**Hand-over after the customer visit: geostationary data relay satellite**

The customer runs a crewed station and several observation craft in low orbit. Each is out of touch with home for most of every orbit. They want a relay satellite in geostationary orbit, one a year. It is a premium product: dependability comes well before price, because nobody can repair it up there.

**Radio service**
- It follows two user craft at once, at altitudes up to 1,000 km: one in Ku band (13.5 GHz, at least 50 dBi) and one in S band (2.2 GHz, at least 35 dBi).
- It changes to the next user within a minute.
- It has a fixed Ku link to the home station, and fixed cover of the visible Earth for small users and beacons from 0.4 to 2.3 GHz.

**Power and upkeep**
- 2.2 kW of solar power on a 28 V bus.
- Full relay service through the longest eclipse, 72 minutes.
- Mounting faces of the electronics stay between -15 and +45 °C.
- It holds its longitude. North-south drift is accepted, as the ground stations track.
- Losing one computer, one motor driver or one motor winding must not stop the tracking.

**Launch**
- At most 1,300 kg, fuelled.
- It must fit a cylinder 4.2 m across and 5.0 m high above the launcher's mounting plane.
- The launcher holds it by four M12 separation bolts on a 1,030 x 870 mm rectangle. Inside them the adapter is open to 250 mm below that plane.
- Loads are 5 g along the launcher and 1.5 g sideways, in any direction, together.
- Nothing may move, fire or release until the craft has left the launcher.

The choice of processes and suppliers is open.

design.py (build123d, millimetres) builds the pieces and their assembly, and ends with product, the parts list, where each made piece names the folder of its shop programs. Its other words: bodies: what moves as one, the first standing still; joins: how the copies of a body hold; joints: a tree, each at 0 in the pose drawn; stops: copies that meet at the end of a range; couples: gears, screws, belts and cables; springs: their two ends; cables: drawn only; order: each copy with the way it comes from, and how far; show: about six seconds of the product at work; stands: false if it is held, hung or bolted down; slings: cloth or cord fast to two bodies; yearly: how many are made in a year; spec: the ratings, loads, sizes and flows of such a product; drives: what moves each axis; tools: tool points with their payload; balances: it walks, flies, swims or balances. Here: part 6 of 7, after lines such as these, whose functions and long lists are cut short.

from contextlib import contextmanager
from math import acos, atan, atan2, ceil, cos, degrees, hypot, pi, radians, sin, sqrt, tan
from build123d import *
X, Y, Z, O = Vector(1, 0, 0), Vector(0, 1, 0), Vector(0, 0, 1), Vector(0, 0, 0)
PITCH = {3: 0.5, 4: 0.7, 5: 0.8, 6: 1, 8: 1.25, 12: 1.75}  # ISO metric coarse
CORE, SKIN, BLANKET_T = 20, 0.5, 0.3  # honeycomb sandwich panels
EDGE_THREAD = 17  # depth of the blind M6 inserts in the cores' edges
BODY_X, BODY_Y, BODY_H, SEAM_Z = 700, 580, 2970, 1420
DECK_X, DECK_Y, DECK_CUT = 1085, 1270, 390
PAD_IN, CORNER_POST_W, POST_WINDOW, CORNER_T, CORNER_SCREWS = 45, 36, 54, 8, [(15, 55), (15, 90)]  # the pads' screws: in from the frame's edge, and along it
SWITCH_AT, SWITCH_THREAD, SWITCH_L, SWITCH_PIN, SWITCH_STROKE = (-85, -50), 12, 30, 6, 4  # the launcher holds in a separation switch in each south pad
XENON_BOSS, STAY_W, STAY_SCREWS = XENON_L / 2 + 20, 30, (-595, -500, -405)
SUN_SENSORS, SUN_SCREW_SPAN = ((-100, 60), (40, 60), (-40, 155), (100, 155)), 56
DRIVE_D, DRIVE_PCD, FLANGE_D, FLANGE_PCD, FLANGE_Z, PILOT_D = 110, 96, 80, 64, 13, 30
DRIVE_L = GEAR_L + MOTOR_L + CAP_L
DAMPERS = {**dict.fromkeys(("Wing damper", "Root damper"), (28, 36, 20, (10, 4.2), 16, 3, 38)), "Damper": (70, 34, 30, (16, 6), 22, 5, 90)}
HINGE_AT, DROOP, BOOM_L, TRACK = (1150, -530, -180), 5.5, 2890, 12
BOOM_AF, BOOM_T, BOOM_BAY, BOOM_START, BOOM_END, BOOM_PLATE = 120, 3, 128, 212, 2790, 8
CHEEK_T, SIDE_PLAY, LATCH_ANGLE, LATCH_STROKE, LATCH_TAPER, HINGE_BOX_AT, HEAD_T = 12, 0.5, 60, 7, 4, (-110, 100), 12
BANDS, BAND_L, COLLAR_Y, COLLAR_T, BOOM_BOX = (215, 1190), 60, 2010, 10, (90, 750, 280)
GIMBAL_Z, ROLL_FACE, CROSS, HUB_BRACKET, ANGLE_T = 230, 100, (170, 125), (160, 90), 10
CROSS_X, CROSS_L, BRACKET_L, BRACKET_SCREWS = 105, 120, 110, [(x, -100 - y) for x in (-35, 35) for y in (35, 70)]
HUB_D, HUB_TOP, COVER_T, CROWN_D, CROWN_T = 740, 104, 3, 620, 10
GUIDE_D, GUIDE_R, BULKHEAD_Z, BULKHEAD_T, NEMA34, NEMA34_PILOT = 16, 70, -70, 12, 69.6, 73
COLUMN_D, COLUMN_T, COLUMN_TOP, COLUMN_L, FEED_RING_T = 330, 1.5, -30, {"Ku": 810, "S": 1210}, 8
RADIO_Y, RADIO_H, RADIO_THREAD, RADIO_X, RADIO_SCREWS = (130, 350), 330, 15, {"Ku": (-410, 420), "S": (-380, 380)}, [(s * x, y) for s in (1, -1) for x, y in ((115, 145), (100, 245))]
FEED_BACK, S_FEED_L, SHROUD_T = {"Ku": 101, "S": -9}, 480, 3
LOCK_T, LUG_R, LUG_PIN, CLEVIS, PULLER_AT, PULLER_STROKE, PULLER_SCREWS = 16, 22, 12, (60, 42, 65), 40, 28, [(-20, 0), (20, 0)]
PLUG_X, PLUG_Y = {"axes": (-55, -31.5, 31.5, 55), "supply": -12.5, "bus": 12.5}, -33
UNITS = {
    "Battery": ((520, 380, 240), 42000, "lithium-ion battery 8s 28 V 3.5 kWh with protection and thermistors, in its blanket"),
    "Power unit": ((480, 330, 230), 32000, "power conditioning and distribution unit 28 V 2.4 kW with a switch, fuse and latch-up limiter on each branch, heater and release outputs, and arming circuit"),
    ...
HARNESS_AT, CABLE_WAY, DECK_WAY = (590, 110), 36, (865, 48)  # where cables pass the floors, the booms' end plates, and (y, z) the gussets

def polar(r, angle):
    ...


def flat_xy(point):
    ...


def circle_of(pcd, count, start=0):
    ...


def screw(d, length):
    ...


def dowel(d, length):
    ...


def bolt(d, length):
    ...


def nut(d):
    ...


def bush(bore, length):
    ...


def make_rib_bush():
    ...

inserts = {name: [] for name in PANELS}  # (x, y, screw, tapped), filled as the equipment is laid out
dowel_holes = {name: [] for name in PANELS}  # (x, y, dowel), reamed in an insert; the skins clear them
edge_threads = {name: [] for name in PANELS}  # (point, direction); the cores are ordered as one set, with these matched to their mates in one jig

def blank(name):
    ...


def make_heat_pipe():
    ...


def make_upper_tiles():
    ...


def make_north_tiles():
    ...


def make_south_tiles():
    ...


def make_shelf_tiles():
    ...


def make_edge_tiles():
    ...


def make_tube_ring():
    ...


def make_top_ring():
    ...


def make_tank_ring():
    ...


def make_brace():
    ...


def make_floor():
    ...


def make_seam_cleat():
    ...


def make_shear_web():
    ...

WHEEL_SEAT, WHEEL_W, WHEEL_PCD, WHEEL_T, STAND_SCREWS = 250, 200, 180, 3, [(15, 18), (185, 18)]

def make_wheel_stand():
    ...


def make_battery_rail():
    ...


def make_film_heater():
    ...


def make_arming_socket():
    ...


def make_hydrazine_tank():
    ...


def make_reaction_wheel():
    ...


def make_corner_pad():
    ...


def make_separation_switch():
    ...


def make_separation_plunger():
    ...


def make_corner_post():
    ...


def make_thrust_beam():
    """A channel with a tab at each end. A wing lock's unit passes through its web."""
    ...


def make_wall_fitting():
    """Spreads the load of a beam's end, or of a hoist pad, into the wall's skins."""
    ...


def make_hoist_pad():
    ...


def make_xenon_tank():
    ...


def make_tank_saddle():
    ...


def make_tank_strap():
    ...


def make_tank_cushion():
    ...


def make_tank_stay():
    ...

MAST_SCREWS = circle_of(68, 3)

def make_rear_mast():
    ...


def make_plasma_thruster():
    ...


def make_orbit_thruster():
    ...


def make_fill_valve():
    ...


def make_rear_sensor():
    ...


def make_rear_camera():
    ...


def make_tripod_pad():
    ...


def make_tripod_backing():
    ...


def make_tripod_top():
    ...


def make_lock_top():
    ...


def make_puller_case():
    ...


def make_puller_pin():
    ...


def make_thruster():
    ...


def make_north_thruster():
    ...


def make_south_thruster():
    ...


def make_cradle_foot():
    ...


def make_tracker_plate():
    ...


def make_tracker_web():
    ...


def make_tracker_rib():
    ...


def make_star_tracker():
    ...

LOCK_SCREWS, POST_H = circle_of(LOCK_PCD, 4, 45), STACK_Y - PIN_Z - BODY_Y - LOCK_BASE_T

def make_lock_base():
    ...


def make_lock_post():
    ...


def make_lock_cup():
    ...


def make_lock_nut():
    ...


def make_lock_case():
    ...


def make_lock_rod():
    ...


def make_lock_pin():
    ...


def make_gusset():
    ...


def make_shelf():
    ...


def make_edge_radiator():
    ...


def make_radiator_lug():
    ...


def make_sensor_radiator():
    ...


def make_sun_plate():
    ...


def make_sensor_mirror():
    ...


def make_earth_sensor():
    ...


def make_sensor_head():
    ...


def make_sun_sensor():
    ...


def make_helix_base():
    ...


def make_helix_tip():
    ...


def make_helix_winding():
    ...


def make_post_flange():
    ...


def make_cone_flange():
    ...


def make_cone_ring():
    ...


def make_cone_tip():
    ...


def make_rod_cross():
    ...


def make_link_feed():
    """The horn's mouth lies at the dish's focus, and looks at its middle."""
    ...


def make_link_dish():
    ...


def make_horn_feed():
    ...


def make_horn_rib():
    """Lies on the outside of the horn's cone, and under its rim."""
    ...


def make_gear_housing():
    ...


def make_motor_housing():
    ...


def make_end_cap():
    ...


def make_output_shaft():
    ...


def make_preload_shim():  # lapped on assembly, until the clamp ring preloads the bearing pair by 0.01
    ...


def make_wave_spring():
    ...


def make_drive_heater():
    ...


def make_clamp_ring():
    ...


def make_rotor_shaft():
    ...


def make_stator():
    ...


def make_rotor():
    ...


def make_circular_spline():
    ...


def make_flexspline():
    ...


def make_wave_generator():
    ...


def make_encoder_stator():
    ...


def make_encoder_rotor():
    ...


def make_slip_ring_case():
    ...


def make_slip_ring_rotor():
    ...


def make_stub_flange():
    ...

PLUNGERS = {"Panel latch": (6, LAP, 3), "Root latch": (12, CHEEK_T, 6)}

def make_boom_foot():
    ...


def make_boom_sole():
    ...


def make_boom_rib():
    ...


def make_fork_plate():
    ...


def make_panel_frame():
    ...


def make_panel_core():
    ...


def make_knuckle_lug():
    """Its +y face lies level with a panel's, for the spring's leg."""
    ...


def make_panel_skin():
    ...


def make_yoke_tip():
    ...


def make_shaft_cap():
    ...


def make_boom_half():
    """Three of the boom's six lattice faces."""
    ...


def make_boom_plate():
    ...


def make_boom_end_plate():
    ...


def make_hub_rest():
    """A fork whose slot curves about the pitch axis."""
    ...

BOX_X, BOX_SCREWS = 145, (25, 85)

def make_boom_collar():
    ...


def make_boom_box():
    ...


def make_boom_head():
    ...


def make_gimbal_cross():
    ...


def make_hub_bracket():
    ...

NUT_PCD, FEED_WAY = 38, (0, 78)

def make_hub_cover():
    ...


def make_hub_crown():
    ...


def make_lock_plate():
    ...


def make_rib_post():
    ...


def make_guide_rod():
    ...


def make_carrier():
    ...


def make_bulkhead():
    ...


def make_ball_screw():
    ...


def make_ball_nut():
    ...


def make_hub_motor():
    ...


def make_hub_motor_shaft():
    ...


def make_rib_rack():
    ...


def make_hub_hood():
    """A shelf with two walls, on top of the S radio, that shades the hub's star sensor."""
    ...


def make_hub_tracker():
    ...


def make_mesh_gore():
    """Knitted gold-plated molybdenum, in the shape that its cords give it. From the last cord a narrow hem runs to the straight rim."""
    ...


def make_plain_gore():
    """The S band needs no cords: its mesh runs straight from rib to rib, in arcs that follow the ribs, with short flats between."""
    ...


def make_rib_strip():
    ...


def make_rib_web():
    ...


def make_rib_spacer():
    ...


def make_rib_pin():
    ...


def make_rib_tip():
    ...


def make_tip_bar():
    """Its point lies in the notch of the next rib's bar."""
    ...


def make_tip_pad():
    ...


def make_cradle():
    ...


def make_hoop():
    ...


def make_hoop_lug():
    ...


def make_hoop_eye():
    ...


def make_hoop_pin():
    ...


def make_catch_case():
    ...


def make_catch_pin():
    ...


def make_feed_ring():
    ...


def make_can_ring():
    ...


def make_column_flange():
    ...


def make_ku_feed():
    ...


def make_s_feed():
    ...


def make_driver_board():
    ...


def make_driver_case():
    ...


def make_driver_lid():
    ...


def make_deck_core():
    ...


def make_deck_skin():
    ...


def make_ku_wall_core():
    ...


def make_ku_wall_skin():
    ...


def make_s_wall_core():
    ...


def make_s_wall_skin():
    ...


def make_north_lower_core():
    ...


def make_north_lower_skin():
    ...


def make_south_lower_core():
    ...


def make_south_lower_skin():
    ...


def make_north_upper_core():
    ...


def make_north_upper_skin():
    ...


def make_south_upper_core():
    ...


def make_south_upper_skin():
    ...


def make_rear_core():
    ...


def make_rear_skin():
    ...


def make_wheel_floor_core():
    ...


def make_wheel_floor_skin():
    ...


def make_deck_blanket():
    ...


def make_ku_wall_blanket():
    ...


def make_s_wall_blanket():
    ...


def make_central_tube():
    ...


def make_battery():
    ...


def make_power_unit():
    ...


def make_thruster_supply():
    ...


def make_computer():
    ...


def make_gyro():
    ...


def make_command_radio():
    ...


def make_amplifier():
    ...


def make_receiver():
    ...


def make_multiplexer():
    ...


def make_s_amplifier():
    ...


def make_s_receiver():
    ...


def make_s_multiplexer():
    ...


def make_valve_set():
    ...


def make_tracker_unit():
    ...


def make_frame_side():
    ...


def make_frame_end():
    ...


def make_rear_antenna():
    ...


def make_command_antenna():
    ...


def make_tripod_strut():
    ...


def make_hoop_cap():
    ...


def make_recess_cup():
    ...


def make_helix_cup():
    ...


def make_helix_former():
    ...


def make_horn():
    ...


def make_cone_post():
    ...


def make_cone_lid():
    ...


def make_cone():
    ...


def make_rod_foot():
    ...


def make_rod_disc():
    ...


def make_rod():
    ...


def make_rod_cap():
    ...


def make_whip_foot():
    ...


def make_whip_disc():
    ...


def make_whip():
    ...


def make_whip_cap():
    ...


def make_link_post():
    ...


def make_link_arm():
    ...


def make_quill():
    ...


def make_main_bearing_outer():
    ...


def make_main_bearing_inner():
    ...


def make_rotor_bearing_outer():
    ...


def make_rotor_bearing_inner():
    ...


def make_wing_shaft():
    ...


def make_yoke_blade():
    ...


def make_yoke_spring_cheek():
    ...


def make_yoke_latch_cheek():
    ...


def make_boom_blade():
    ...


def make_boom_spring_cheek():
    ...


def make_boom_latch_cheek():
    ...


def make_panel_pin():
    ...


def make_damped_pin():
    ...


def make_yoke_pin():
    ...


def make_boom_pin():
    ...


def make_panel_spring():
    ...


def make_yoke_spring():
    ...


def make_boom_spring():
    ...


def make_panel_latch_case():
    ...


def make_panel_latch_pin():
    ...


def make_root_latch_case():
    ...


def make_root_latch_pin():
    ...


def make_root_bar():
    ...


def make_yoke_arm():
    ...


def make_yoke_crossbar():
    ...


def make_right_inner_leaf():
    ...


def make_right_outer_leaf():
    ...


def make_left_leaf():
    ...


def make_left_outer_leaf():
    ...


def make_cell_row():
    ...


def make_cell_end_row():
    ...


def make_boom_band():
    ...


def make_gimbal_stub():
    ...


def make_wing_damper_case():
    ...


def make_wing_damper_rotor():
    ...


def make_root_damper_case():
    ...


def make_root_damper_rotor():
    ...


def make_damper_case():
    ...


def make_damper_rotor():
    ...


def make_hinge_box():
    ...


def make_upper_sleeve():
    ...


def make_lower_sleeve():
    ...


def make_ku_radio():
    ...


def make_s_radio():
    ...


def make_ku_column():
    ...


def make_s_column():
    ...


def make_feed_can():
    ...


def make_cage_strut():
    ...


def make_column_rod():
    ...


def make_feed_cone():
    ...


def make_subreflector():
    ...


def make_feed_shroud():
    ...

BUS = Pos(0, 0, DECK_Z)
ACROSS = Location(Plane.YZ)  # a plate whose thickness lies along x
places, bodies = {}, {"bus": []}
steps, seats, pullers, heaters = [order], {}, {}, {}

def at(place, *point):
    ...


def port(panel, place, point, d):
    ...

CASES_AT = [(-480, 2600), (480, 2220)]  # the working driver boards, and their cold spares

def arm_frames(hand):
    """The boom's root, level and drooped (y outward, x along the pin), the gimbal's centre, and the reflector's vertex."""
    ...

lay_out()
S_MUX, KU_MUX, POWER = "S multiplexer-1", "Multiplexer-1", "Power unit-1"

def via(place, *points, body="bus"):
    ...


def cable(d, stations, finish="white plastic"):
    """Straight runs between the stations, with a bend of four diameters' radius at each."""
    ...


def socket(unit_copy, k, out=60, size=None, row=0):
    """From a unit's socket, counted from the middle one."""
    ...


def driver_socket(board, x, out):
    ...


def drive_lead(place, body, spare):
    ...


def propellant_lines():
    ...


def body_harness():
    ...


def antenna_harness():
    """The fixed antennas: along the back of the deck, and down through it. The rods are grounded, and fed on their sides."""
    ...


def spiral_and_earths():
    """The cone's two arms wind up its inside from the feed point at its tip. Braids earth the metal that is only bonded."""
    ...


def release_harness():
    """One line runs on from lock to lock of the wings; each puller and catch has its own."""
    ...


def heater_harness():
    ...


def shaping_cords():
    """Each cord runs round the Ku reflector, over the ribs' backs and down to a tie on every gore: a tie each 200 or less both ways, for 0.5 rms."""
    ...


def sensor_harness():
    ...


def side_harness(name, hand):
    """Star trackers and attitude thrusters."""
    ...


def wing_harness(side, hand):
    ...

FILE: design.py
def arm_harness(name, hand):
    _, boom, gimbal, dish = arm_frames(hand)
    side, n, link, cross, hub = BUS * Rot(0, 0, 90 - 90 * hand), (3 - hand) // 2, name + " boom", name + " cross", name + " dish"
    port(name + " wall", side, (BODY_X, -430, 110), 50)

    def outward(k):
        """From the foot of the trunk through the wall, and over the deck's edge."""
        u, v = polar(11, 40 * k)
        return via(side, (HARNESS_AT[0] + u, v - HARNESS_AT[1], 110 + v), (HARNESS_AT[0] + u, u - 430, 110 + v), (DECK_X - 30, u - 430, 110 + v), (DECK_X + 60 + v, u - 680, 90 + v))

    def along_boom(k, way_out):
        u, v = polar(8.5, 45 * k)
        return via(boom, (130 + u, 110, 40 + v), (CABLE_WAY + u, 130, v), (CABLE_WAY + u, 400, v), (way_out * CABLE_WAY + u, BOOM_END - 200, v), (way_out * CABLE_WAY + u, BOOM_END + 36, v), body=link)

    def down(k):
        u, v = polar(11, 40 * k)
        return via(side, (HARNESS_AT[0] + u, v - HARNESS_AT[1], (2200, 2020, 2160)[k // 3] + 10 * k))

    pitch, roll = gimbal * Pos(CROSS_X + DRIVE_L, 0, 0) * ACROSS, gimbal * Pos(0, FLANGE_Z - ROLL_FACE, 0) * Rot(90, 0, 0)
    loop = lambda k: via(gimbal, (440, -45, 8 * k), (320, -45, 8 * k), (250, -20, 110 + 8 * k), body=link)
    for spare in (0, 1):
        x, y, up = (-5, 0)[spare], FEED_WAY[1] + 7 * spare, 24 * spare
        motor = [(x - 15 * spare, v, BULKHEAD_Z - 80) for v in (y, 43)]
        ends = (via(gimbal, (170, 90 + 10 * spare, 100 + up), body=cross) + drive_lead(pitch, cross, spare),
                via(gimbal, (150, 40, 118 + up), (72 + 14 * spare, 47 - 12 * spare, 100 + up), body=cross) + drive_lead(roll, cross, spare),
                via(gimbal, (140, 80, 126 + up), body=cross) + via(dish, (0, y + 20, GIMBAL_Z + 90 + up), (0, y + 20, HUB_TOP + 80), (x, y, HUB_TOP + 30), (x, y, BULKHEAD_Z - 25), *motor, body=hub))
        for k, (plug, end) in enumerate(zip(PLUG_X["axes"][1:], ends), 3 * spare):
            start, level = CASES_AT[spare][0], (2330, 2020)[spare] + 8 * k
            across = via(BUS, (start, -290, level), *[(500 * hand, -290, level)] * (start * hand < 0))
            cable(6, driver_socket(n + 2 * spare, plug, 200) + across + down(k) + outward(k) + along_boom(k, -1) + loop(k) + end)
    box_end = lambda z, out=50: via(boom, (BOX_X, COLLAR_Y + COLLAR_T + BOOM_BOX[1] + out, z), (BOX_X, COLLAR_Y + COLLAR_T + BOOM_BOX[1], z), body=link)
    amplifier, filters = ("Amplifier-3", KU_MUX) if hand > 0 else ("S amplifier-1", S_MUX)
    for k, lane, finish, source in ((3, 6, "white plastic", socket(amplifier, 0)), (4, 7, "copper", socket(filters, -2, 90))):
        feed_in = [(source[1][0], Vector(down(lane)[0][1].X, down(lane)[0][1].Y, source[1][1].Z))] if k == 3 else []
        cable(6, source + feed_in + outward(lane)[k - 3 :] + along_boom(lane, 1) + box_end(90 + 20 * k), finish)
        front = via(dish, (60 * k, RADIO_Y[0] - 40, HUB_TOP + 300), (60 * k, RADIO_Y[0], HUB_TOP + 300), body=hub)
        cable(6, box_end(160 + 20 * k, 80)[::-1] + via(gimbal, (460, -150, 120 + 20 * k), (270, -150, 120 + 20 * k), (350, 20, 120 + 20 * k), body=link) + front, finish)
    cable(6, via(dish, (30, RADIO_Y[0], HUB_TOP + 60), (30, 100, HUB_TOP + 60), (5, FEED_WAY[1], HUB_TOP + 30), (5, FEED_WAY[1], -400), (0, 0, -550), (0, 0, COLUMN_TOP - COLUMN_L[name] - FEED_BACK[name]), body=hub), "copper")
    beside = Vector(HINGE_BOX_AT) - Vector(HINGE_BOX_AT).normalized() * DAMPERS["Damper"][0] / 2
    cable(4, via(seats[f"Damper case-{n}"], (0, 0, DAMPERS["Damper"][1]), (0, 0, 70), (*flat_xy(beside), 70)))
    cable(6, via(seats[f"Hinge box-{n}"], (0, 0, 150), (0, 0, 190), (110, 0, 190)) + outward(8)[::-1] + down(8) + via(BUS, *[(-330, -330, 2250), (260, -330, 2250), (260, -330, 1707)] * (hand < 0)) + socket(f"Computer-{3 - n}", 0, 120)[::-1])


body_harness()
antenna_harness()
sensor_harness()
propellant_lines()
spiral_and_earths()
release_harness()
heater_harness()
for arm, wing, hand in (("Ku", "North", 1), ("S", "South", -1)):
    side_harness(arm, hand)
    wing_harness(wing, hand)
    arm_harness(arm, hand)
shaping_cords()


def copies(piece, shape):
    return [place * shape for place in places[piece]]


if __name__ == "__main__":
    assembly = Compound(children=[
        *copies("Deck core", make_deck_core()),  # Deck core
        *copies("Deck skin", make_deck_skin()),  # Deck skin
        *copies("Ku wall core", make_ku_wall_core()),  # Ku wall core
        *copies("Ku wall skin", make_ku_wall_skin()),  # Ku wall skin
        *copies("S wall core", make_s_wall_core()),  # S wall core
        *copies("S wall skin", make_s_wall_skin()),  # S wall skin
        *copies("North lower core", make_north_lower_core()),  # North lower core
        *copies("North lower skin", make_north_lower_skin()),  # North lower skin
        *copies("South lower core", make_south_lower_core()),  # South lower core
        *copies("South lower skin", make_south_lower_skin()),  # South lower skin
        *copies("North upper core", make_north_upper_core()),  # North upper core
        *copies("North upper skin", make_north_upper_skin()),  # North upper skin
        *copies("South upper core", make_south_upper_core()),  # South upper core
        *copies("South upper skin", make_south_upper_skin()),  # South upper skin
        *copies("Rear core", make_rear_core()),  # Rear core
        *copies("Rear skin", make_rear_skin()),  # Rear skin
        *copies("Wheel floor core", make_wheel_floor_core()),  # Wheel floor core
        *copies("Wheel floor skin", make_wheel_floor_skin()),  # Wheel floor skin
        *copies("Deck blanket", make_deck_blanket()),  # Deck blanket
        *copies("Ku wall blanket", make_ku_wall_blanket()),  # Ku wall blanket
        *copies("S wall blanket", make_s_wall_blanket()),  # S wall blanket
        *copies("Upper tiles", make_upper_tiles()),  # Upper tiles
        *copies("North tiles", make_north_tiles()),  # North tiles
        *copies("South tiles", make_south_tiles()),  # South tiles
        *copies("Shelf tiles", make_shelf_tiles()),  # Shelf tiles
        *copies("Edge tiles", make_edge_tiles()),  # Edge tiles
        *copies("Heat pipe", make_heat_pipe()),  # Heat pipe
        *copies("Central tube", make_central_tube()),  # Central tube
        *copies("Tube ring", make_tube_ring()),  # Tube ring
        *copies("Top ring", make_top_ring()),  # Top ring
        *copies("Tank ring", make_tank_ring()),  # Tank ring
        *copies("Brace", make_brace()),  # Brace
        *copies("Floor", make_floor()),  # Floor
        *copies("Seam cleat", make_seam_cleat()),  # Seam cleat

        *copies("Shear web", make_shear_web()),  # Shear web
        *copies("Wheel stand", make_wheel_stand()),  # Wheel stand
        *copies("Hydrazine tank", make_hydrazine_tank()),  # Hydrazine tank
        *copies("Reaction wheel", make_reaction_wheel()),  # Reaction wheel
        *copies("Battery", make_battery()),  # Battery
        *copies("Battery rail", make_battery_rail()),  # Battery rail
        *copies("Film heater", make_film_heater()),  # Film heater
        *copies("Power unit", make_power_unit()),  # Power unit
        *copies("Arming socket", make_arming_socket()),  # Arming socket
        *copies("Thruster supply", make_thruster_supply()),  # Thruster supply
        *copies("Computer", make_computer()),  # Computer
        *copies("Gyro", make_gyro()),  # Gyro
        *copies("Command radio", make_command_radio()),  # Command radio
        *copies("Amplifier", make_amplifier()),  # Amplifier
        *copies("Receiver", make_receiver()),  # Receiver
        *copies("Multiplexer", make_multiplexer()),  # Multiplexer
        *copies("S amplifier", make_s_amplifier()),  # S amplifier
        *copies("S receiver", make_s_receiver()),  # S receiver
        *copies("S multiplexer", make_s_multiplexer()),  # S multiplexer
        *copies("Valve set", make_valve_set()),  # Valve set
        *copies("Tracker unit", make_tracker_unit()),  # Tracker unit
        *copies("Frame side", make_frame_side()),  # Frame side
        *copies("Frame end", make_frame_end()),  # Frame end
        *copies("Corner pad", make_corner_pad()),  # Corner pad
        *copies("Corner post", make_corner_post()),  # Corner post
        *copies("Separation switch", make_separation_switch()),  # Separation switch
        *copies("Separation plunger", make_separation_plunger()),  # Separation plunger
        *copies("Thrust beam", make_thrust_beam()),  # Thrust beam
        *copies("Wall fitting", make_wall_fitting()),  # Wall fitting
        *copies("Hoist pad", make_hoist_pad()),  # Hoist pad
        *copies("Xenon tank", make_xenon_tank()),  # Xenon tank
        *copies("Tank saddle", make_tank_saddle()),  # Tank saddle
        *copies("Tank strap", make_tank_strap()),  # Tank strap
        *copies("Tank stay", make_tank_stay()),  # Tank stay
        *copies("Tank cushion", make_tank_cushion()),  # Tank cushion
        *copies("Rear antenna", make_rear_antenna()),  # Rear antenna
        *copies("Rear mast", make_rear_mast()),  # Rear mast
        *copies("Command antenna", make_command_antenna()),  # Command antenna
        *copies("Plasma thruster", make_plasma_thruster()),  # Plasma thruster
        *copies("Orbit thruster", make_orbit_thruster()),  # Orbit thruster
        *copies("Fill valve", make_fill_valve()),  # Fill valve
        *copies("Rear sensor", make_rear_sensor()),  # Rear sensor
        *copies("Rear camera", make_rear_camera()),  # Rear camera
        *copies("Tripod pad", make_tripod_pad()),  # Tripod pad
        *copies("Tripod backing", make_tripod_backing()),  # Tripod backing
        *copies("Tripod top", make_tripod_top()),  # Tripod top
        *copies("Lock top", make_lock_top()),  # Lock top
        *copies("Tripod strut", make_tripod_strut()),  # Tripod strut
        *copies("Thruster", make_thruster()),  # Thruster
        *copies("North thruster", make_north_thruster()),  # North thruster
        *copies("South thruster", make_south_thruster()),  # South thruster
        *copies("Puller case", make_puller_case()),  # Puller case
        *copies("Puller pin", make_puller_pin()),  # Puller pin
        *copies("Cradle", make_cradle()),  # Cradle
        *copies("Cradle foot", make_cradle_foot()),  # Cradle foot
        *copies("Hoop", make_hoop()),  # Hoop
        *copies("Hoop cap", make_hoop_cap()),  # Hoop cap
        *copies("Hoop lug", make_hoop_lug()),  # Hoop lug
        *copies("Hoop eye", make_hoop_eye()),  # Hoop eye
        *copies("Hoop pin", make_hoop_pin()),  # Hoop pin
        *copies("Catch case", make_catch_case()),  # Catch case
        *copies("Catch pin", make_catch_pin()),  # Catch pin
        *copies("Tracker plate", make_tracker_plate()),  # Tracker plate
        *copies("Tracker web", make_tracker_web()),  # Tracker web
        *copies("Tracker rib", make_tracker_rib()),  # Tracker rib
        *copies("Star tracker", make_star_tracker()),  # Star tracker
        *copies("Lock post", make_lock_post()),  # Lock post
        *copies("Lock pin", make_lock_pin()),  # Lock pin
        *copies("Lock base", make_lock_base()),  # Lock base
        *copies("Lock cup", make_lock_cup()),  # Lock cup
        *copies("Lock nut", make_lock_nut()),  # Lock nut
        *copies("Lock case", make_lock_case()),  # Lock case
        *copies("Lock rod", make_lock_rod()),  # Lock rod
        *copies("Recess cup", make_recess_cup()),  # Recess cup
        *copies("Gusset", make_gusset()),  # Gusset
        *copies("Shelf", make_shelf()),  # Shelf
        *copies("Edge radiator", make_edge_radiator()),  # Edge radiator
        *copies("Radiator lug", make_radiator_lug()),  # Radiator lug
        *copies("Sensor radiator", make_sensor_radiator()),  # Sensor radiator
        *copies("Sun plate", make_sun_plate()),  # Sun plate
        *copies("Sensor mirror", make_sensor_mirror()),  # Sensor mirror
        *copies("Earth sensor", make_earth_sensor()),  # Earth sensor
        *copies("Sensor head", make_sensor_head()),  # Sensor head
        *copies("Sun sensor", make_sun_sensor()),  # Sun sensor
        *copies("Helix cup", make_helix_cup()),  # Helix cup
        *copies("Helix base", make_helix_base()),  # Helix base
        *copies("Helix tip", make_helix_tip()),  # Helix tip
        *copies("Helix former", make_helix_former()),  # Helix former
        *copies("Helix winding", make_helix_winding()),  # Helix winding
        *copies("Horn", make_horn()),  # Horn
        *copies("Horn feed", make_horn_feed()),  # Horn feed
        *copies("Horn rib", make_horn_rib()),  # Horn rib
        *copies("Post flange", make_post_flange()),  # Post flange
        *copies("Cone post", make_cone_post()),  # Cone post
        *copies("Cone flange", make_cone_flange()),  # Cone flange
        *copies("Cone ring", make_cone_ring()),  # Cone ring
        *copies("Cone lid", make_cone_lid()),  # Cone lid
        *copies("Cone", make_cone()),  # Cone
        *copies("Cone tip", make_cone_tip()),  # Cone tip
        *copies("Rod foot", make_rod_foot()),  # Rod foot
        *copies("Rod disc", make_rod_disc()),  # Rod disc
        *copies("Rod cross", make_rod_cross()),  # Rod cross
        *copies("Rod", make_rod()),  # Rod
        *copies("Rod cap", make_rod_cap()),  # Rod cap
        *copies("Whip foot", make_whip_foot()),  # Whip foot
        *copies("Whip disc", make_whip_disc()),  # Whip disc
        *copies("Whip", make_whip()),  # Whip
        *copies("Whip cap", make_whip_cap()),  # Whip cap
        *copies("Link post", make_link_post()),  # Link post
        *copies("Link arm", make_link_arm()),  # Link arm
        *copies("Link dish", make_link_dish()),  # Link dish
        *copies("Link feed", make_link_feed()),  # Link feed
        *copies("Gear housing", make_gear_housing()),  # Gear housing
        *copies("Motor housing", make_motor_housing()),  # Motor housing
        *copies("End cap", make_end_cap()),  # End cap
        *copies("Output shaft", make_output_shaft()),  # Output shaft
        *copies("Clamp ring", make_clamp_ring()),  # Clamp ring
        *copies("Preload shim", make_preload_shim()),  # Preload shim
        *copies("Wave spring", make_wave_spring()),  # Wave spring
        *copies("Drive heater", make_drive_heater()),  # Drive heater
        *copies("Rotor shaft", make_rotor_shaft()),  # Rotor shaft
        *copies("Quill", make_quill()),  # Quill
        *copies("Stub flange", make_stub_flange()),  # Stub flange
        *copies("Main bearing outer", make_main_bearing_outer()),  # Main bearing outer
        *copies("Main bearing inner", make_main_bearing_inner()),  # Main bearing inner
        *copies("Rotor bearing outer", make_rotor_bearing_outer()),  # Rotor bearing outer
        *copies("Rotor bearing inner", make_rotor_bearing_inner()),  # Rotor bearing inner
        *copies("Stator", make_stator()),  # Stator
        *copies("Rotor", make_rotor()),  # Rotor
        *copies("Circular spline", make_circular_spline()),  # Circular spline
        *copies("Flexspline", make_flexspline()),  # Flexspline
        *copies("Wave generator", make_wave_generator()),  # Wave generator
        *copies("Encoder stator", make_encoder_stator()),  # Encoder stator
        *copies("Encoder rotor", make_encoder_rotor()),  # Encoder rotor
        *copies("Slip ring case", make_slip_ring_case()),  # Slip ring case
        *copies("Slip ring rotor", make_slip_ring_rotor()),  # Slip ring rotor
        *copies("Wing shaft", make_wing_shaft()),  # Wing shaft
        *copies("Shaft cap", make_shaft_cap()),  # Shaft cap
        *copies("Fork plate", make_fork_plate()),  # Fork plate
        *copies("Yoke blade", make_yoke_blade()),  # Yoke blade
        *copies("Yoke spring cheek", make_yoke_spring_cheek()),  # Yoke spring cheek
        *copies("Yoke latch cheek", make_yoke_latch_cheek()),  # Yoke latch cheek
        *copies("Boom blade", make_boom_blade()),  # Boom blade
        *copies("Boom foot", make_boom_foot()),  # Boom foot
        *copies("Boom sole", make_boom_sole()),  # Boom sole
        *copies("Boom rib", make_boom_rib()),  # Boom rib
        *copies("Boom spring cheek", make_boom_spring_cheek()),  # Boom spring cheek
        *copies("Boom latch cheek", make_boom_latch_cheek()),  # Boom latch cheek
        *copies("Panel pin", make_panel_pin()),  # Panel pin
        *copies("Damped pin", make_damped_pin()),  # Damped pin
        *copies("Yoke pin", make_yoke_pin()),  # Yoke pin
        *copies("Boom pin", make_boom_pin()),  # Boom pin
        *copies("Panel spring", make_panel_spring()),  # Panel spring
        *copies("Yoke spring", make_yoke_spring()),  # Yoke spring
        *copies("Boom spring", make_boom_spring()),  # Boom spring
        *copies("Panel latch case", make_panel_latch_case()),  # Panel latch case
        *copies("Panel latch pin", make_panel_latch_pin()),  # Panel latch pin
        *copies("Root latch case", make_root_latch_case()),  # Root latch case
        *copies("Root latch pin", make_root_latch_pin()),  # Root latch pin
        *copies("Root bar", make_root_bar()),  # Root bar
        *copies("Knuckle lug", make_knuckle_lug()),  # Knuckle lug
        *copies("Yoke arm", make_yoke_arm()),  # Yoke arm
        *copies("Yoke crossbar", make_yoke_crossbar()),  # Yoke crossbar
        *copies("Yoke tip", make_yoke_tip()),  # Yoke tip
        *copies("Right inner leaf", make_right_inner_leaf()),  # Right inner leaf
        *copies("Right outer leaf", make_right_outer_leaf()),  # Right outer leaf
        *copies("Left leaf", make_left_leaf()),  # Left leaf
        *copies("Left outer leaf", make_left_outer_leaf()),  # Left outer leaf
        *copies("Panel frame", make_panel_frame()),  # Panel frame
        *copies("Panel core", make_panel_core()),  # Panel core
        *copies("Panel skin", make_panel_skin()),  # Panel skin
        *copies("Cell row", make_cell_row()),  # Cell row
        *copies("Cell end row", make_cell_end_row()),  # Cell end row
        *copies("Boom half", make_boom_half()),  # Boom half
        *copies("Boom plate", make_boom_plate()),  # Boom plate
        *copies("Boom end plate", make_boom_end_plate()),  # Boom end plate
        *copies("Hub rest", make_hub_rest()),  # Hub rest
        *copies("Boom band", make_boom_band()),  # Boom band
        *copies("Boom collar", make_boom_collar()),  # Boom collar
        *copies("Boom head", make_boom_head()),  # Boom head
        *copies("Gimbal stub", make_gimbal_stub()),  # Gimbal stub
        *copies("Wing damper case", make_wing_damper_case()),  # Wing damper case
        *copies("Wing damper rotor", make_wing_damper_rotor()),  # Wing damper rotor
        *copies("Root damper case", make_root_damper_case()),  # Root damper case
        *copies("Root damper rotor", make_root_damper_rotor()),  # Root damper rotor
        *copies("Boom box", make_boom_box()),  # Boom box
        *copies("Damper case", make_damper_case()),  # Damper case
        *copies("Damper rotor", make_damper_rotor()),  # Damper rotor
        *copies("Hinge box", make_hinge_box()),  # Hinge box
        *copies("Gimbal cross", make_gimbal_cross()),  # Gimbal cross
        *copies("Hub bracket", make_hub_bracket()),  # Hub bracket
        *copies("Hub cover", make_hub_cover()),  # Hub cover
        *copies("Hub crown", make_hub_crown()),  # Hub crown
        *copies("Lock plate", make_lock_plate()),  # Lock plate
        *copies("Rib post", make_rib_post()),  # Rib post
        *copies("Guide rod", make_guide_rod()),  # Guide rod
        *copies("Upper sleeve", make_upper_sleeve()),  # Upper sleeve
        *copies("Lower sleeve", make_lower_sleeve()),  # Lower sleeve
        *copies("Carrier", make_carrier()),  # Carrier
        *copies("Bulkhead", make_bulkhead()),  # Bulkhead
        *copies("Ball screw", make_ball_screw()),  # Ball screw
        *copies("Ball nut", make_ball_nut()),  # Ball nut
        *copies("Hub motor", make_hub_motor()),  # Hub motor
        *copies("Hub motor shaft", make_hub_motor_shaft()),  # Hub motor shaft
        *copies("Rib rack", make_rib_rack()),  # Rib rack
        *copies("Rib web", make_rib_web()),  # Rib web
        *copies("Rib strip", make_rib_strip()),  # Rib strip
        *copies("Rib spacer", make_rib_spacer()),  # Rib spacer
        *copies("Rib pin", make_rib_pin()),  # Rib pin
        *copies("Rib bush", make_rib_bush()),  # Rib bush
        *copies("Rib tip", make_rib_tip()),  # Rib tip
        *copies("Tip bar", make_tip_bar()),  # Tip bar
        *copies("Tip pad", make_tip_pad()),  # Tip pad
        *copies("Mesh gore", make_mesh_gore()),  # Mesh gore
        *copies("Plain gore", make_plain_gore()),  # Plain gore
        *copies("Ku radio", make_ku_radio()),  # Ku radio
        *copies("S radio", make_s_radio()),  # S radio
        *copies("Hub hood", make_hub_hood()),  # Hub hood
        *copies("Hub tracker", make_hub_tracker()),  # Hub tracker
        *copies("Ku column", make_ku_column()),  # Ku column
        *copies("S column", make_s_column()),  # S column
        *copies("Column flange", make_column_flange()),  # Column flange
        *copies("Column rod", make_column_rod()),  # Column rod
        *copies("Feed can", make_feed_can()),  # Feed can
        *copies("Feed ring", make_feed_ring()),  # Feed ring
        *copies("Can ring", make_can_ring()),  # Can ring
        *copies("Cage strut", make_cage_strut()),  # Cage strut
        *copies("Feed cone", make_feed_cone()),  # Feed cone
        *copies("Subreflector", make_subreflector()),  # Subreflector
        *copies("Feed shroud", make_feed_shroud()),  # Feed shroud
        *copies("Ku feed", make_ku_feed()),  # Ku feed
        *copies("S feed", make_s_feed()),  # S feed
        *copies("Driver case", make_driver_case()),  # Driver case
        *copies("Driver lid", make_driver_lid()),  # Driver lid
        *copies("Driver board", make_driver_board()),  # Driver board
        *copies("Bolt M8x55", bolt(8, 55)),  # Bolt M8x55
        *copies("Bush 12x12", bush(12, 12)),  # Bush 12x12
        *copies("Bush 12x6", bush(12, 6)),  # Bush 12x6
        *copies("Bush 14x10", bush(14, 10)),  # Bush 14x10
        *copies("Bush 16x12", bush(16, 12)),  # Bush 16x12
        *copies("Bush 16x20", bush(16, 20)),  # Bush 16x20
        *copies("Bush 18x12", bush(18, 12)),  # Bush 18x12
        *copies("Bush 22x12", bush(22, 12)),  # Bush 22x12
        *copies("Dowel 10x40", dowel(10, 40)),  # Dowel 10x40
        *copies("Dowel 10x90", dowel(10, 90)),  # Dowel 10x90
        *copies("Dowel 16x140", dowel(16, 140)),  # Dowel 16x140
        *copies("Dowel 16x40", dowel(16, 40)),  # Dowel 16x40
        *copies("Dowel 16x50", dowel(16, 50)),  # Dowel 16x50
        *copies("Dowel 6x20", dowel(6, 20)),  # Dowel 6x20
        *copies("Dowel 8x35", dowel(8, 35)),  # Dowel 8x35
        *copies("Dowel 8x80", dowel(8, 80)),  # Dowel 8x80
        *copies("Nut M8", nut(8)),  # Nut M8
        *copies("Screw M3x16", screw(3, 16)),  # Screw M3x16
        *copies("Screw M3x8", screw(3, 8)),  # Screw M3x8
        *copies("Screw M4x12", screw(4, 12)),  # Screw M4x12
        *copies("Screw M4x16", screw(4, 16)),  # Screw M4x16
        *copies("Screw M4x25", screw(4, 25)),  # Screw M4x25
        *copies("Screw M4x8", screw(4, 8)),  # Screw M4x8
        *copies("Screw M5x10", screw(5, 10)),  # Screw M5x10
        *copies("Screw M5x12", screw(5, 12)),  # Screw M5x12
        *copies("Screw M5x16", screw(5, 16)),  # Screw M5x16
        *copies("Screw M5x20", screw(5, 20)),  # Screw M5x20
        *copies("Screw M5x25", screw(5, 25)),  # Screw M5x25
        *copies("Screw M5x30", screw(5, 30)),  # Screw M5x30
        *copies("Screw M5x70", screw(5, 70)),  # Screw M5x70
        *copies("Screw M5x8", screw(5, 8)),  # Screw M5x8
        *copies("Screw M5x80", screw(5, 80)),  # Screw M5x80
        *copies("Screw M6x12", screw(6, 12)),  # Screw M6x12
        *copies("Screw M6x16", screw(6, 16)),  # Screw M6x16
        *copies("Screw M6x20", screw(6, 20)),  # Screw M6x20
        *copies("Screw M6x25", screw(6, 25)),  # Screw M6x25
        *copies("Screw M6x30", screw(6, 30)),  # Screw M6x30
        *copies("Screw M6x35", screw(6, 35)),  # Screw M6x35
        *copies("Screw M6x40", screw(6, 40)),  # Screw M6x40
        *copies("Screw M6x45", screw(6, 45)),  # Screw M6x45
        *copies("Screw M8x20", screw(8, 20)),  # Screw M8x20
        *copies("Screw M8x25", screw(8, 25)),  # Screw M8x25
        *copies("Screw M8x30", screw(8, 30)),  # Screw M8x30
        *copies("Screw M8x35", screw(8, 35)),  # Screw M8x35
        *copies("Screw M8x40", screw(8, 40)),  # Screw M8x40
        *copies("Screw M8x45", screw(8, 45)),  # Screw M8x45
        *copies("Screw M8x60", screw(8, 60)),  # Screw M8x60
    ])


def made(folder, material, finish):
    return {"folder": folder, "material": material, "finish": finish}


def bought(name, finish, grams=None, **words):
    return {"bought": name, "finish": finish, **({"grams": grams} if grams else {}), **words}


def threads(d, points, z0, z1, male=False):
    return [{"male": male, "d": d, "pitch": PITCH[d], "from": [x, y, z0], "to": [x, y, z1]} for x, y in points]


def core(name, finish):
    """Honeycomb at 1 kg a square metre and film adhesive at 0.6, edge filler at 0.25 kg a metre, and 20 g an insert."""
    face = blank(name)
    grams = 0.0016 * face.area + 0.25 * face.outer_wire().length + 20 * len(inserts[name] + dowel_holes[name] + edge_threads[name])
    tapped_holes = [thread for x, y, d, tap in inserts[name] if tap for thread in threads(d, [(x, y)], 0, CORE)]
    tapped_holes += [{"male": False, "d": 6, "pitch": PITCH[6], "from": at(Pos(p - Z * SKIN)), "to": at(Pos(p - Z * SKIN + along * EDGE_THREAD))} for p, along in edge_threads[name]]
    return bought("perforated aluminium honeycomb 20 mm, 50 kg/m3, cut to size, with potted inserts and film adhesive", finish, round(grams, -1), threads=tapped_holes)


HOLD_DOWN = "hold-down and release actuator, self-locking, twin windings 28 V 30 W: M8 tie rod, 8 kN preload, drawn back 135"
PULLER = "motor-driven pin puller in its clevis, self-locking, twin windings 28 V 20 W: pin 12, stroke 28, 25 kN in shear"
CATCH = "motor-driven pin puller, self-locking, twin windings 28 V 10 W: pin 8, stroke 12, 300 N, 10 kN in shear"
SEPARATION = "sealed plunger switch M12, stroke 4, two changeover contacts 28 V 1 A"
THRUSTER = "hydrazine attitude thruster unit with three nozzles, valves and heaters 28 V"
TITANIUM, SHAFT_STEEL = "titanium grade 2", "stainless steel 420"
AL, AL_SHEET, SPINNING, STAINLESS = "aluminium 6061-T6", "aluminium 5052-H32", "aluminium 3003-H14", "stainless steel 303"
BOX_THREADS = [{"male": False, "d": 6, "pitch": 1, "from": [0, y, z], "to": [0, y + deep, z]} for y, deep in ((0, 12), (BOOM_BOX[1], -12)) for z in BOX_SCREWS]
PARKED = {f"{arm} {axis}": 0 for arm in ("Ku", "S") for axis in ("pitch", "roll", "hub")}
SHOW = [{"Ku pitch": DROOP + TRACK, "Ku roll": -TRACK, "S pitch": DROOP - TRACK, "S roll": TRACK, "North wing": 90, "South wing": -90},
        {"Ku pitch": DROOP - TRACK, "Ku roll": TRACK, "S pitch": DROOP + TRACK, "S roll": -TRACK, "North wing": 180, "South wing": -180},
        {"Ku hub": 30, "S hub": 30, "North wing": 270, "South wing": -270}, {"North wing": 360, "South wing": -360}]

product = {
    "name": "Luch-5V data relay satellite",
    "yearly": 1,
    "pieces": {
        "Deck core": core("Deck", "#b9b830 paint"),
        "Deck skin": made("deck_skin", AL_SHEET, "#b9b830 paint"),
        "Ku wall core": core("Ku wall", "#7f9220 paint"),
        "Ku wall skin": made("ku_wall_skin", AL_SHEET, "#7f9220 paint"),
        "S wall core": core("S wall", "#7f9220 paint"),
        "S wall skin": made("s_wall_skin", AL_SHEET, "#7f9220 paint"),
        "North lower core": core("North lower", "#b9b830 paint"),
        "North lower skin": made("north_lower_skin", AL_SHEET, "#b9b830 paint"),
        "South lower core": core("South lower", "#b9b830 paint"),
        "South lower skin": made("south_lower_skin", AL_SHEET, "#b9b830 paint"),
        "North upper core": core("North upper", "#b9b830 paint"),
        "North upper skin": made("north_upper_skin", AL_SHEET, "#b9b830 paint"),
        "South upper core": core("South upper", "#b9b830 paint"),
        "South upper skin": made("south_upper_skin", AL_SHEET, "#b9b830 paint"),
        "Rear core": core("Rear", "#b9b830 paint"),
        "Rear skin": made("rear_skin", AL_SHEET, "#b9b830 paint"),
        "Wheel floor core": core("Wheel floor", "aluminium"),
        "Wheel floor skin": made("wheel_floor_skin", AL_SHEET, "aluminium"),
        "Deck blanket": made("deck_blanket", "PET", "#b9b830 plastic"),
        "Ku wall blanket": made("ku_wall_blanket", "PET", "#7f9220 plastic"),
        "S wall blanket": made("s_wall_blanket", "PET", "#7f9220 plastic"),
        "Upper tiles": bought("sheet of optical solar reflector tiles 50 x 50", "#7d828e paint", 900),
        "North tiles": bought("sheet of optical solar reflector tiles 50 x 50", "#7d828e paint", 1400),
        "South tiles": bought("sheet of optical solar reflector tiles 50 x 50", "#7d828e paint", 1250),
        "Shelf tiles": bought("sheet of optical solar reflector tiles 50 x 50", "#7d828e paint", 180),
        "Edge tiles": bought("sheet of optical solar reflector tiles 50 x 50", "#7d828e paint", 120),
        "Heat pipe": bought("ammonia heat pipe in an aluminium profile 20 x 20 x 1300, 150 W m", "aluminium", 650),
        "Central tube": made("central_tube", AL_SHEET, "black paint"),
        "Tube ring": made("tube_ring", AL, "aluminium"),
        "Top ring": made("top_ring", AL, "aluminium"),
        "Tank ring": made("tank_ring", AL, "aluminium"),
        "Brace": made("brace", AL, "aluminium"),
        "Floor": made("floor", AL_SHEET, "aluminium"),
        "Seam cleat": made("seam_cleat", AL, "aluminium"),
        "Shear web": made("shear_web", AL_SHEET, "aluminium"),
        "Wheel stand": made("wheel_stand", AL_SHEET, "aluminium"),
        "Hydrazine tank": bought("titanium diaphragm tank for hydrazine, 60 l, with heater and blanket", "titanium", 37000),  # with 30 kg of propellant, filled at the launch site
        "Reaction wheel": bought("reaction wheel 12 N m s, 28 V 20 W", "black paint", 5500, threads=threads(6, circle_of(WHEEL_PCD, 4, 45), 0, 12)),
        "Battery": bought(UNITS["Battery"][2], "black paint", UNITS["Battery"][1]),
        "Battery rail": made("battery_rail", "phenolic laminate", "#6b4a2b plastic"),
        "Film heater": bought("polyimide film heater 300 x 150, 28 V 120 W, with thermostat and thermal fuse", "#b9782a plastic", 60),
        "Power unit": bought(UNITS["Power unit"][2], "black paint", UNITS["Power unit"][1]),
        "Arming socket": bought("flanged circular socket MIL-DTL-38999 with arming plug", "aluminium", 150),
        "Thruster supply": bought(UNITS["Thruster supply"][2], "black paint", UNITS["Thruster supply"][1]),
        "Computer": bought(UNITS["Computer"][2], "black paint", UNITS["Computer"][1]),
        "Gyro": bought(UNITS["Gyro"][2], "black paint", UNITS["Gyro"][1]),
        "Command radio": bought(UNITS["Command radio"][2], "black paint", UNITS["Command radio"][1]),
        "Amplifier": bought(UNITS["Amplifier"][2], "aluminium", UNITS["Amplifier"][1]),
        "Receiver": bought(UNITS["Receiver"][2], "black paint", UNITS["Receiver"][1]),
        "Multiplexer": bought(UNITS["Multiplexer"][2], "aluminium", UNITS["Multiplexer"][1]),
        "S amplifier": bought(UNITS["S amplifier"][2], "aluminium", UNITS["S amplifier"][1]),
        "S receiver": bought(UNITS["S receiver"][2], "black paint", UNITS["S receiver"][1]),
        "S multiplexer": bought(UNITS["S multiplexer"][2], "aluminium", UNITS["S multiplexer"][1]),
        "Valve set": bought(UNITS["Valve set"][2], "aluminium", UNITS["Valve set"][1]),
        "Tracker unit": bought(UNITS["Tracker unit"][2], "white paint", UNITS["Tracker unit"][1]),
        "Frame side": made("frame_side", AL_SHEET, "#b9b830 paint"),
        "Frame end": made("frame_end", AL_SHEET, "#b9b830 paint"),
        "Corner pad": made("corner_pad", AL, "#70737a paint"),
        "Corner post": made("corner_post", AL, "aluminium"),
        "Separation switch": bought(SEPARATION, "stainless steel", 45, threads=threads(SWITCH_THREAD, [(0, 0)], 0, 1 - CORNER_T, male=True)),
        "Separation plunger": bought(SEPARATION, "stainless steel", 7),
        "Thrust beam": made("thrust_beam", AL_SHEET, "aluminium"),
        "Wall fitting": made("wall_fitting", AL, "aluminium"),
        "Hoist pad": made("hoist_pad", AL, "#7d828e paint"),
        "Xenon tank": bought("overwrapped xenon tank 45 l", "#1d6a1d paint", 44000, threads=threads(8, [(0, 0)], -XENON_BOSS, 20 - XENON_BOSS)),  # with 35 kg of xenon, filled at the launch site
        "Tank saddle": made("tank_saddle", AL, "black paint"),
        "Tank strap": made("tank_strap", AL, "black paint"),
        "Tank stay": made("tank_stay", AL, "black paint"),
        "Tank cushion": bought("PTFE-faced silicone cushion strip 20 x 6 for tank straps", "black rubber", 130, material="silicone"),
        "Rear antenna": bought("wide-beam command antenna on its mast, tall", "white paint", 900, threads=threads(5, MAST_SCREWS, 0, 12)),
        "Rear mast": bought("coarse sun sensor on its mast, 28 V 1 W", "white paint", 700, threads=threads(5, MAST_SCREWS, 0, 12)),
        "Command antenna": bought("wide-beam command antenna on its mast, short", "white paint", 700, threads=threads(5, MAST_SCREWS, 0, 12)),
        "Plasma thruster": bought("stationary plasma thruster unit, xenon, 660 W", "black paint", 5000, threads=threads(6, circle_of(140, 3), 0, 12)),
        "Orbit thruster": bought("stationary plasma thruster with two cathodes, xenon, 660 W, 40 mN", "#7f9220 paint", 2000),
        "Fill valve": bought("propellant fill and drain valve with sealing cap, 6 mm tube", "titanium", 120),
        "Rear sensor": bought("coarse sun sensor on its wedge", "white paint", 800),
        "Rear camera": bought("pole star sensor on its stand, with a mirror hood that looks north", "#c8c8c8 paint", 2500, threads=threads(5, MAST_SCREWS, 0, 12)),
        "Tripod pad": made("tripod_pad", AL, "white paint"),
        "Tripod backing": made("tripod_backing", AL, "aluminium"),
        "Tripod top": made("tripod_top", AL, "white paint"),
        "Lock top": made("lock_top", AL, "white paint"),
        "Tripod strut": made("tripod_strut", AL, "white paint"),
        "Thruster": bought(THRUSTER, "black paint", 1200, threads=threads(6, [(0, 0)], 0, 13)),
        "North thruster": bought(THRUSTER + ", main nozzle canted left", "black paint", 1200, threads=threads(6, [(0, 0)], 0, 13)),
        "South thruster": bought(THRUSTER + ", main nozzle canted right", "black paint", 1200, threads=threads(6, [(0, 0)], 0, 13)),
        "Puller case": bought(PULLER, "white paint", 550, threads=threads(6, PULLER_SCREWS, 0, 12)),
        "Puller pin": bought(PULLER, "stainless steel", 45),
        "Cradle": made("cradle", AL, "#b9b830 paint"),
        "Cradle foot": made("cradle_foot", AL, "#7f9220 paint"),
        "Hoop": made("hoop", AL, "aluminium"),
        "Hoop cap": made("hoop_cap", AL, "aluminium"),
        "Hoop lug": made("hoop_lug", AL, "aluminium"),
        "Hoop eye": made("hoop_eye", AL, "aluminium"),
        "Hoop pin": made("hoop_pin", STAINLESS, "stainless steel"),
        "Catch case": bought(CATCH, "#b9b830 paint", 200),
        "Catch pin": bought(CATCH, "stainless steel", 16),
        "Tracker plate": made("tracker_plate", AL, "white paint"),
        "Tracker web": made("tracker_web", AL, "white paint"),
        "Tracker rib": made("tracker_rib", AL, "white paint"),
        "Star tracker": bought("star tracker head with baffle", "black paint", 1600, threads=threads(5, [(-24, 0), (24, 0)], 0, 12)),
        "Lock post": made("lock_post", AL, "aluminium"),
        "Lock pin": made("lock_pin", AL, "aluminium"),
        "Lock base": made("lock_base", AL, "aluminium"),
        "Lock cup": made("lock_cup", AL, "aluminium"),
        "Lock nut": made("lock_nut", "stainless steel 304", "stainless steel"),
        "Lock case": bought(HOLD_DOWN, "black paint", 1300, threads=threads(6, LOCK_SCREWS, 0, 14)),
        "Lock rod": bought(HOLD_DOWN, "stainless steel", 150),
        "Recess cup": made("recess_cup", SPINNING, "black paint"),
        "Gusset": made("gusset", AL_SHEET, "#b9b830 paint"),
        "Shelf": made("shelf", AL_SHEET, "#b9b830 paint"),
        "Edge radiator": made("edge_radiator", AL_SHEET, "#b9b830 paint"),
        "Radiator lug": made("radiator_lug", AL, "black paint"),
        "Sensor radiator": made("sensor_radiator", AL_SHEET, "white paint"),
        "Sun plate": made("sun_plate", AL_SHEET, "white paint"),
        "Sensor mirror": made("sensor_mirror", AL_SHEET, "#70737a paint"),
        "Earth sensor": bought("infrared Earth sensor with pole star channel 28 V 8 W", "white paint", 3200),
        "Sensor head": bought("pole star optical head, looking north", "#8d9bb8 paint", 800),
        "Sun sensor": bought("fine sun sensor with a side window, 60 deg each way", "black paint", 300, threads=threads(4, circle_of(SUN_SCREW_SPAN, 2), 0, 8)),
        "Helix cup": made("helix_cup", SPINNING, "#70737a paint"),

        "Helix base": made("helix_base", "PA12", "white plastic"),
        "Helix tip": made("helix_tip", "PA12", "#8a8c98 plastic"),
        "Helix former": made("helix_former", "PC", "#8a8c98 plastic"),
        "Helix winding": made("helix_winding", "copper", "gold"),
        "Horn": made("horn", SPINNING, "aluminium"),
        "Horn feed": bought("Ku-band horn launcher with polariser, coaxial to round waveguide 19 mm", "aluminium", 400),
        "Horn rib": made("horn_rib", AL, "aluminium"),
        "Post flange": made("post_flange", AL, "aluminium"),
        "Cone post": made("cone_post", AL, "aluminium"),
        "Cone flange": made("cone_flange", AL, "aluminium"),
        "Cone ring": made("cone_ring", AL, "aluminium"),
        "Cone lid": made("cone_lid", SPINNING, "aluminium"),
        "Cone": made("cone", "PC", "#c4c7ce plastic"),
        "Cone tip": made("cone_tip", "PA12", "white plastic"),
        "Rod foot": made("rod_foot", AL, "aluminium"),
        "Rod disc": made("rod_disc", AL, "aluminium"),
        "Rod cross": made("rod_cross", AL, "white paint"),
        "Rod": made("rod", AL, "aluminium"),
        "Rod cap": made("rod_cap", AL, "aluminium"),
        "Whip foot": made("whip_foot", AL, "aluminium"),
        "Whip disc": made("whip_disc", AL, "aluminium"),
        "Whip": made("whip", AL, "aluminium"),
        "Whip cap": made("whip_cap", AL, "aluminium"),
        "Link post": made("link_post", AL, "aluminium"),
        "Link arm": made("link_arm", AL, "aluminium"),
        "Link dish": made("link_dish", SPINNING, "aluminium"),
        "Link feed": bought("Ku-band feed horn WR-75", "white paint", 500),
        "Gear housing": made("gear_housing", TITANIUM, "white paint"),
        "Motor housing": made("motor_housing", TITANIUM, "white paint"),
        "End cap": made("end_cap", TITANIUM, "white paint"),
        "Output shaft": made("output_shaft", SHAFT_STEEL, "stainless steel"),
        "Clamp ring": made("clamp_ring", "stainless steel 304", "stainless steel"),
        "Preload shim": made("preload_shim", "stainless steel 304", "stainless steel"),
        "Wave spring": bought("wave spring for a 37 mm bearing seat, free height 2.5, 40 N at its fitted 1", "stainless steel", 2),
        "Drive heater": bought("polyimide film heater 28 V 10 W with thermostat and thermal fuse", "white plastic", 20),
        "Rotor shaft": made("rotor_shaft", SHAFT_STEEL, "stainless steel"),
        "Quill": made("quill", "stainless steel 304", "stainless steel"),
        "Stub flange": made("stub_flange", AL, "aluminium"),
        "Main bearing outer": bought("thin-section ball bearing 61810, 50 x 65 x 7, 440C, C3", "stainless steel", 32),
        "Main bearing inner": bought("thin-section ball bearing 61810, 50 x 65 x 7, 440C, C3", "stainless steel", 20),
        "Rotor bearing outer": bought("BEARING 6805", "stainless steel"),
        "Rotor bearing inner": bought("BEARING 6805", "stainless steel"),
        "Stator": bought("frameless stepper motor 76 x 26, 1.8 deg, twin windings, 28 V 1 A 0.5 N m", "copper", 420),
        "Rotor": bought("frameless stepper motor 76 x 26, 1.8 deg, twin windings, 28 V 1 A 0.5 N m", "blackened steel", 240),
        "Circular spline": bought("strain wave reducer set size 25, 160:1", "stainless steel", 120),
        "Flexspline": bought("strain wave reducer set size 25, 160:1", "stainless steel", 70),
        "Wave generator": bought("strain wave reducer set size 25, 160:1", "stainless steel", 60),
        "Encoder stator": bought("inductive absolute encoder 44 mm, 19 bit, two heads, RS-422, 5 V", "green plastic", 15),
        "Encoder rotor": bought("inductive absolute encoder 44 mm, 19 bit, two heads, RS-422, 5 V", "green plastic", 10),
        "Slip ring case": bought("slip ring 12 x 8 A, 60 V", "black paint", 700),
        "Slip ring rotor": bought("slip ring 12 x 8 A, 60 V", "gold", 200),
        "Wing shaft": made("wing_shaft", AL, "aluminium"),
        "Shaft cap": made("shaft_cap", AL, "aluminium"),
        "Fork plate": made("fork_plate", AL, "black paint"),
        "Yoke blade": made("yoke_blade", AL, "black paint"),
        "Yoke spring cheek": made("yoke_spring_cheek", AL, "black paint"),
        "Yoke latch cheek": made("yoke_latch_cheek", AL, "black paint"),
        "Boom blade": made("boom_blade", AL, "aluminium"),
        "Boom foot": made("boom_foot", AL, "white paint"),
        "Boom sole": made("boom_sole", AL, "#b9b830 paint"),
        "Boom rib": made("boom_rib", AL, "#b9b830 paint"),
        "Boom spring cheek": made("boom_spring_cheek", AL, "white paint"),
        "Boom latch cheek": made("boom_latch_cheek", AL, "white paint"),
        "Panel pin": made("panel_pin", STAINLESS, "stainless steel"),
        "Damped pin": made("damped_pin", STAINLESS, "stainless steel"),
        "Yoke pin": made("yoke_pin", STAINLESS, "stainless steel"),
        "Boom pin": made("boom_pin", STAINLESS, "stainless steel"),
        "Panel spring": made("panel_spring", "stainless spring steel 301", "stainless steel"),
        "Yoke spring": made("yoke_spring", "stainless spring steel 301", "stainless steel"),
        "Boom spring": made("boom_spring", "stainless spring steel 301", "stainless steel"),
        "Panel latch case": bought("spring index plunger M6, taper pin 3, stroke 7", "stainless steel", 6, threads=threads(6, [(0, 0)], 0, -PLUNGERS["Panel latch"][1], male=True)),
        "Panel latch pin": bought("spring index plunger M6, taper pin 3, stroke 7", "stainless steel", 4),
        "Root latch case": bought("spring index plunger M12, taper pin 6, stroke 7", "stainless steel", 30, threads=threads(12, [(0, 0)], 0, -CHEEK_T, male=True)),
        "Root latch pin": bought("spring index plunger M12, taper pin 6, stroke 7", "stainless steel", 15),
        "Root bar": made("root_bar", AL, "black paint"),
        "Knuckle lug": made("knuckle_lug", AL, "black paint"),
        "Yoke arm": made("yoke_arm", AL, "aluminium"),
        "Yoke crossbar": made("yoke_crossbar", AL, "aluminium"),
        "Yoke tip": made("yoke_tip", AL, "aluminium"),
        "Right inner leaf": made("right_inner_leaf", AL, "aluminium"),
        "Right outer leaf": made("right_outer_leaf", AL, "aluminium"),
        "Left leaf": made("left_leaf", AL, "aluminium"),
        "Left outer leaf": made("left_outer_leaf", AL, "aluminium"),
        "Panel frame": made("panel_frame", AL, "#d5d7dc paint"),
        "Panel core": bought("perforated aluminium honeycomb 15 mm, 32 kg/m3, cut to size, with film adhesive", "aluminium", 2200),
        "Panel skin": made("panel_skin", AL_SHEET, "#c9cbd0 paint"),
        "Cell row": bought("GaAs triple-junction cell strings with cover glass, 32 V 125 W", "#1526a8 paint", 380),
        "Cell end row": bought("GaAs triple-junction cell strings with cover glass, 32 V 120 W", "#1526a8 paint", 375),
        "Boom half": made("boom_half", AL_SHEET, "aluminium"),
        "Boom plate": made("boom_plate", AL, "aluminium"),
        "Boom end plate": made("boom_end_plate", AL, "aluminium"),
        "Hub rest": made("hub_rest", AL, "aluminium"),
        "Boom band": made("boom_band", AL, "black paint"),
        "Boom collar": made("boom_collar", AL, "black paint"),
        "Boom head": made("boom_head", AL, "aluminium"),
        "Gimbal stub": made("gimbal_stub", AL, "aluminium"),
        "Wing damper case": bought("rotary viscous damper 10 N m, 150 N m s a radian", "stainless steel", 90),
        "Wing damper rotor": bought("rotary viscous damper 10 N m, 150 N m s a radian", "stainless steel", 40),
        "Root damper case": bought("rotary viscous damper 15 N m, 600 N m s a radian", "black paint", 90),
        "Root damper rotor": bought("rotary viscous damper 15 N m, 600 N m s a radian", "black paint", 40),
        "Boom box": bought("antenna power amplifier in its blanket, 28 V 90 W", "#b9b830 paint", 7000, threads=BOX_THREADS),
        "Damper case": bought("rotary viscous damper 60 N m, 1500 N m s a radian, with potentiometer and heater", "black paint", 450),
        "Damper rotor": bought("rotary viscous damper 60 N m, 1500 N m s a radian, with potentiometer and heater", "black paint", 120),
        "Hinge box": bought("readout and heater control for a hinge damper, 28 V 10 W", "black paint", 400),
        "Gimbal cross": made("gimbal_cross", AL, "white paint"),
        "Hub bracket": made("hub_bracket", AL, "white paint"),
        "Hub cover": made("hub_cover", SPINNING, "#b9b830 paint"),
        "Hub crown": made("hub_crown", AL, "black paint"),
        "Lock plate": made("lock_plate", AL, "#b9b830 paint"),
        "Rib post": made("rib_post", AL, "black paint"),
        "Guide rod": made("guide_rod", STAINLESS, "stainless steel"),
        "Upper sleeve": made("upper_sleeve", AL, "aluminium"),
        "Lower sleeve": made("lower_sleeve", AL, "aluminium"),
        "Carrier": made("carrier", AL, "aluminium"),
        "Bulkhead": made("bulkhead", AL, "aluminium"),
        "Ball screw": bought("ball screw 16 x 2 with flanged nut", "stainless steel", 290, threads=threads(6, [(0, 0)], -20, -4)),
        "Ball nut": bought("ball screw 16 x 2 with flanged nut", "stainless steel", 190),
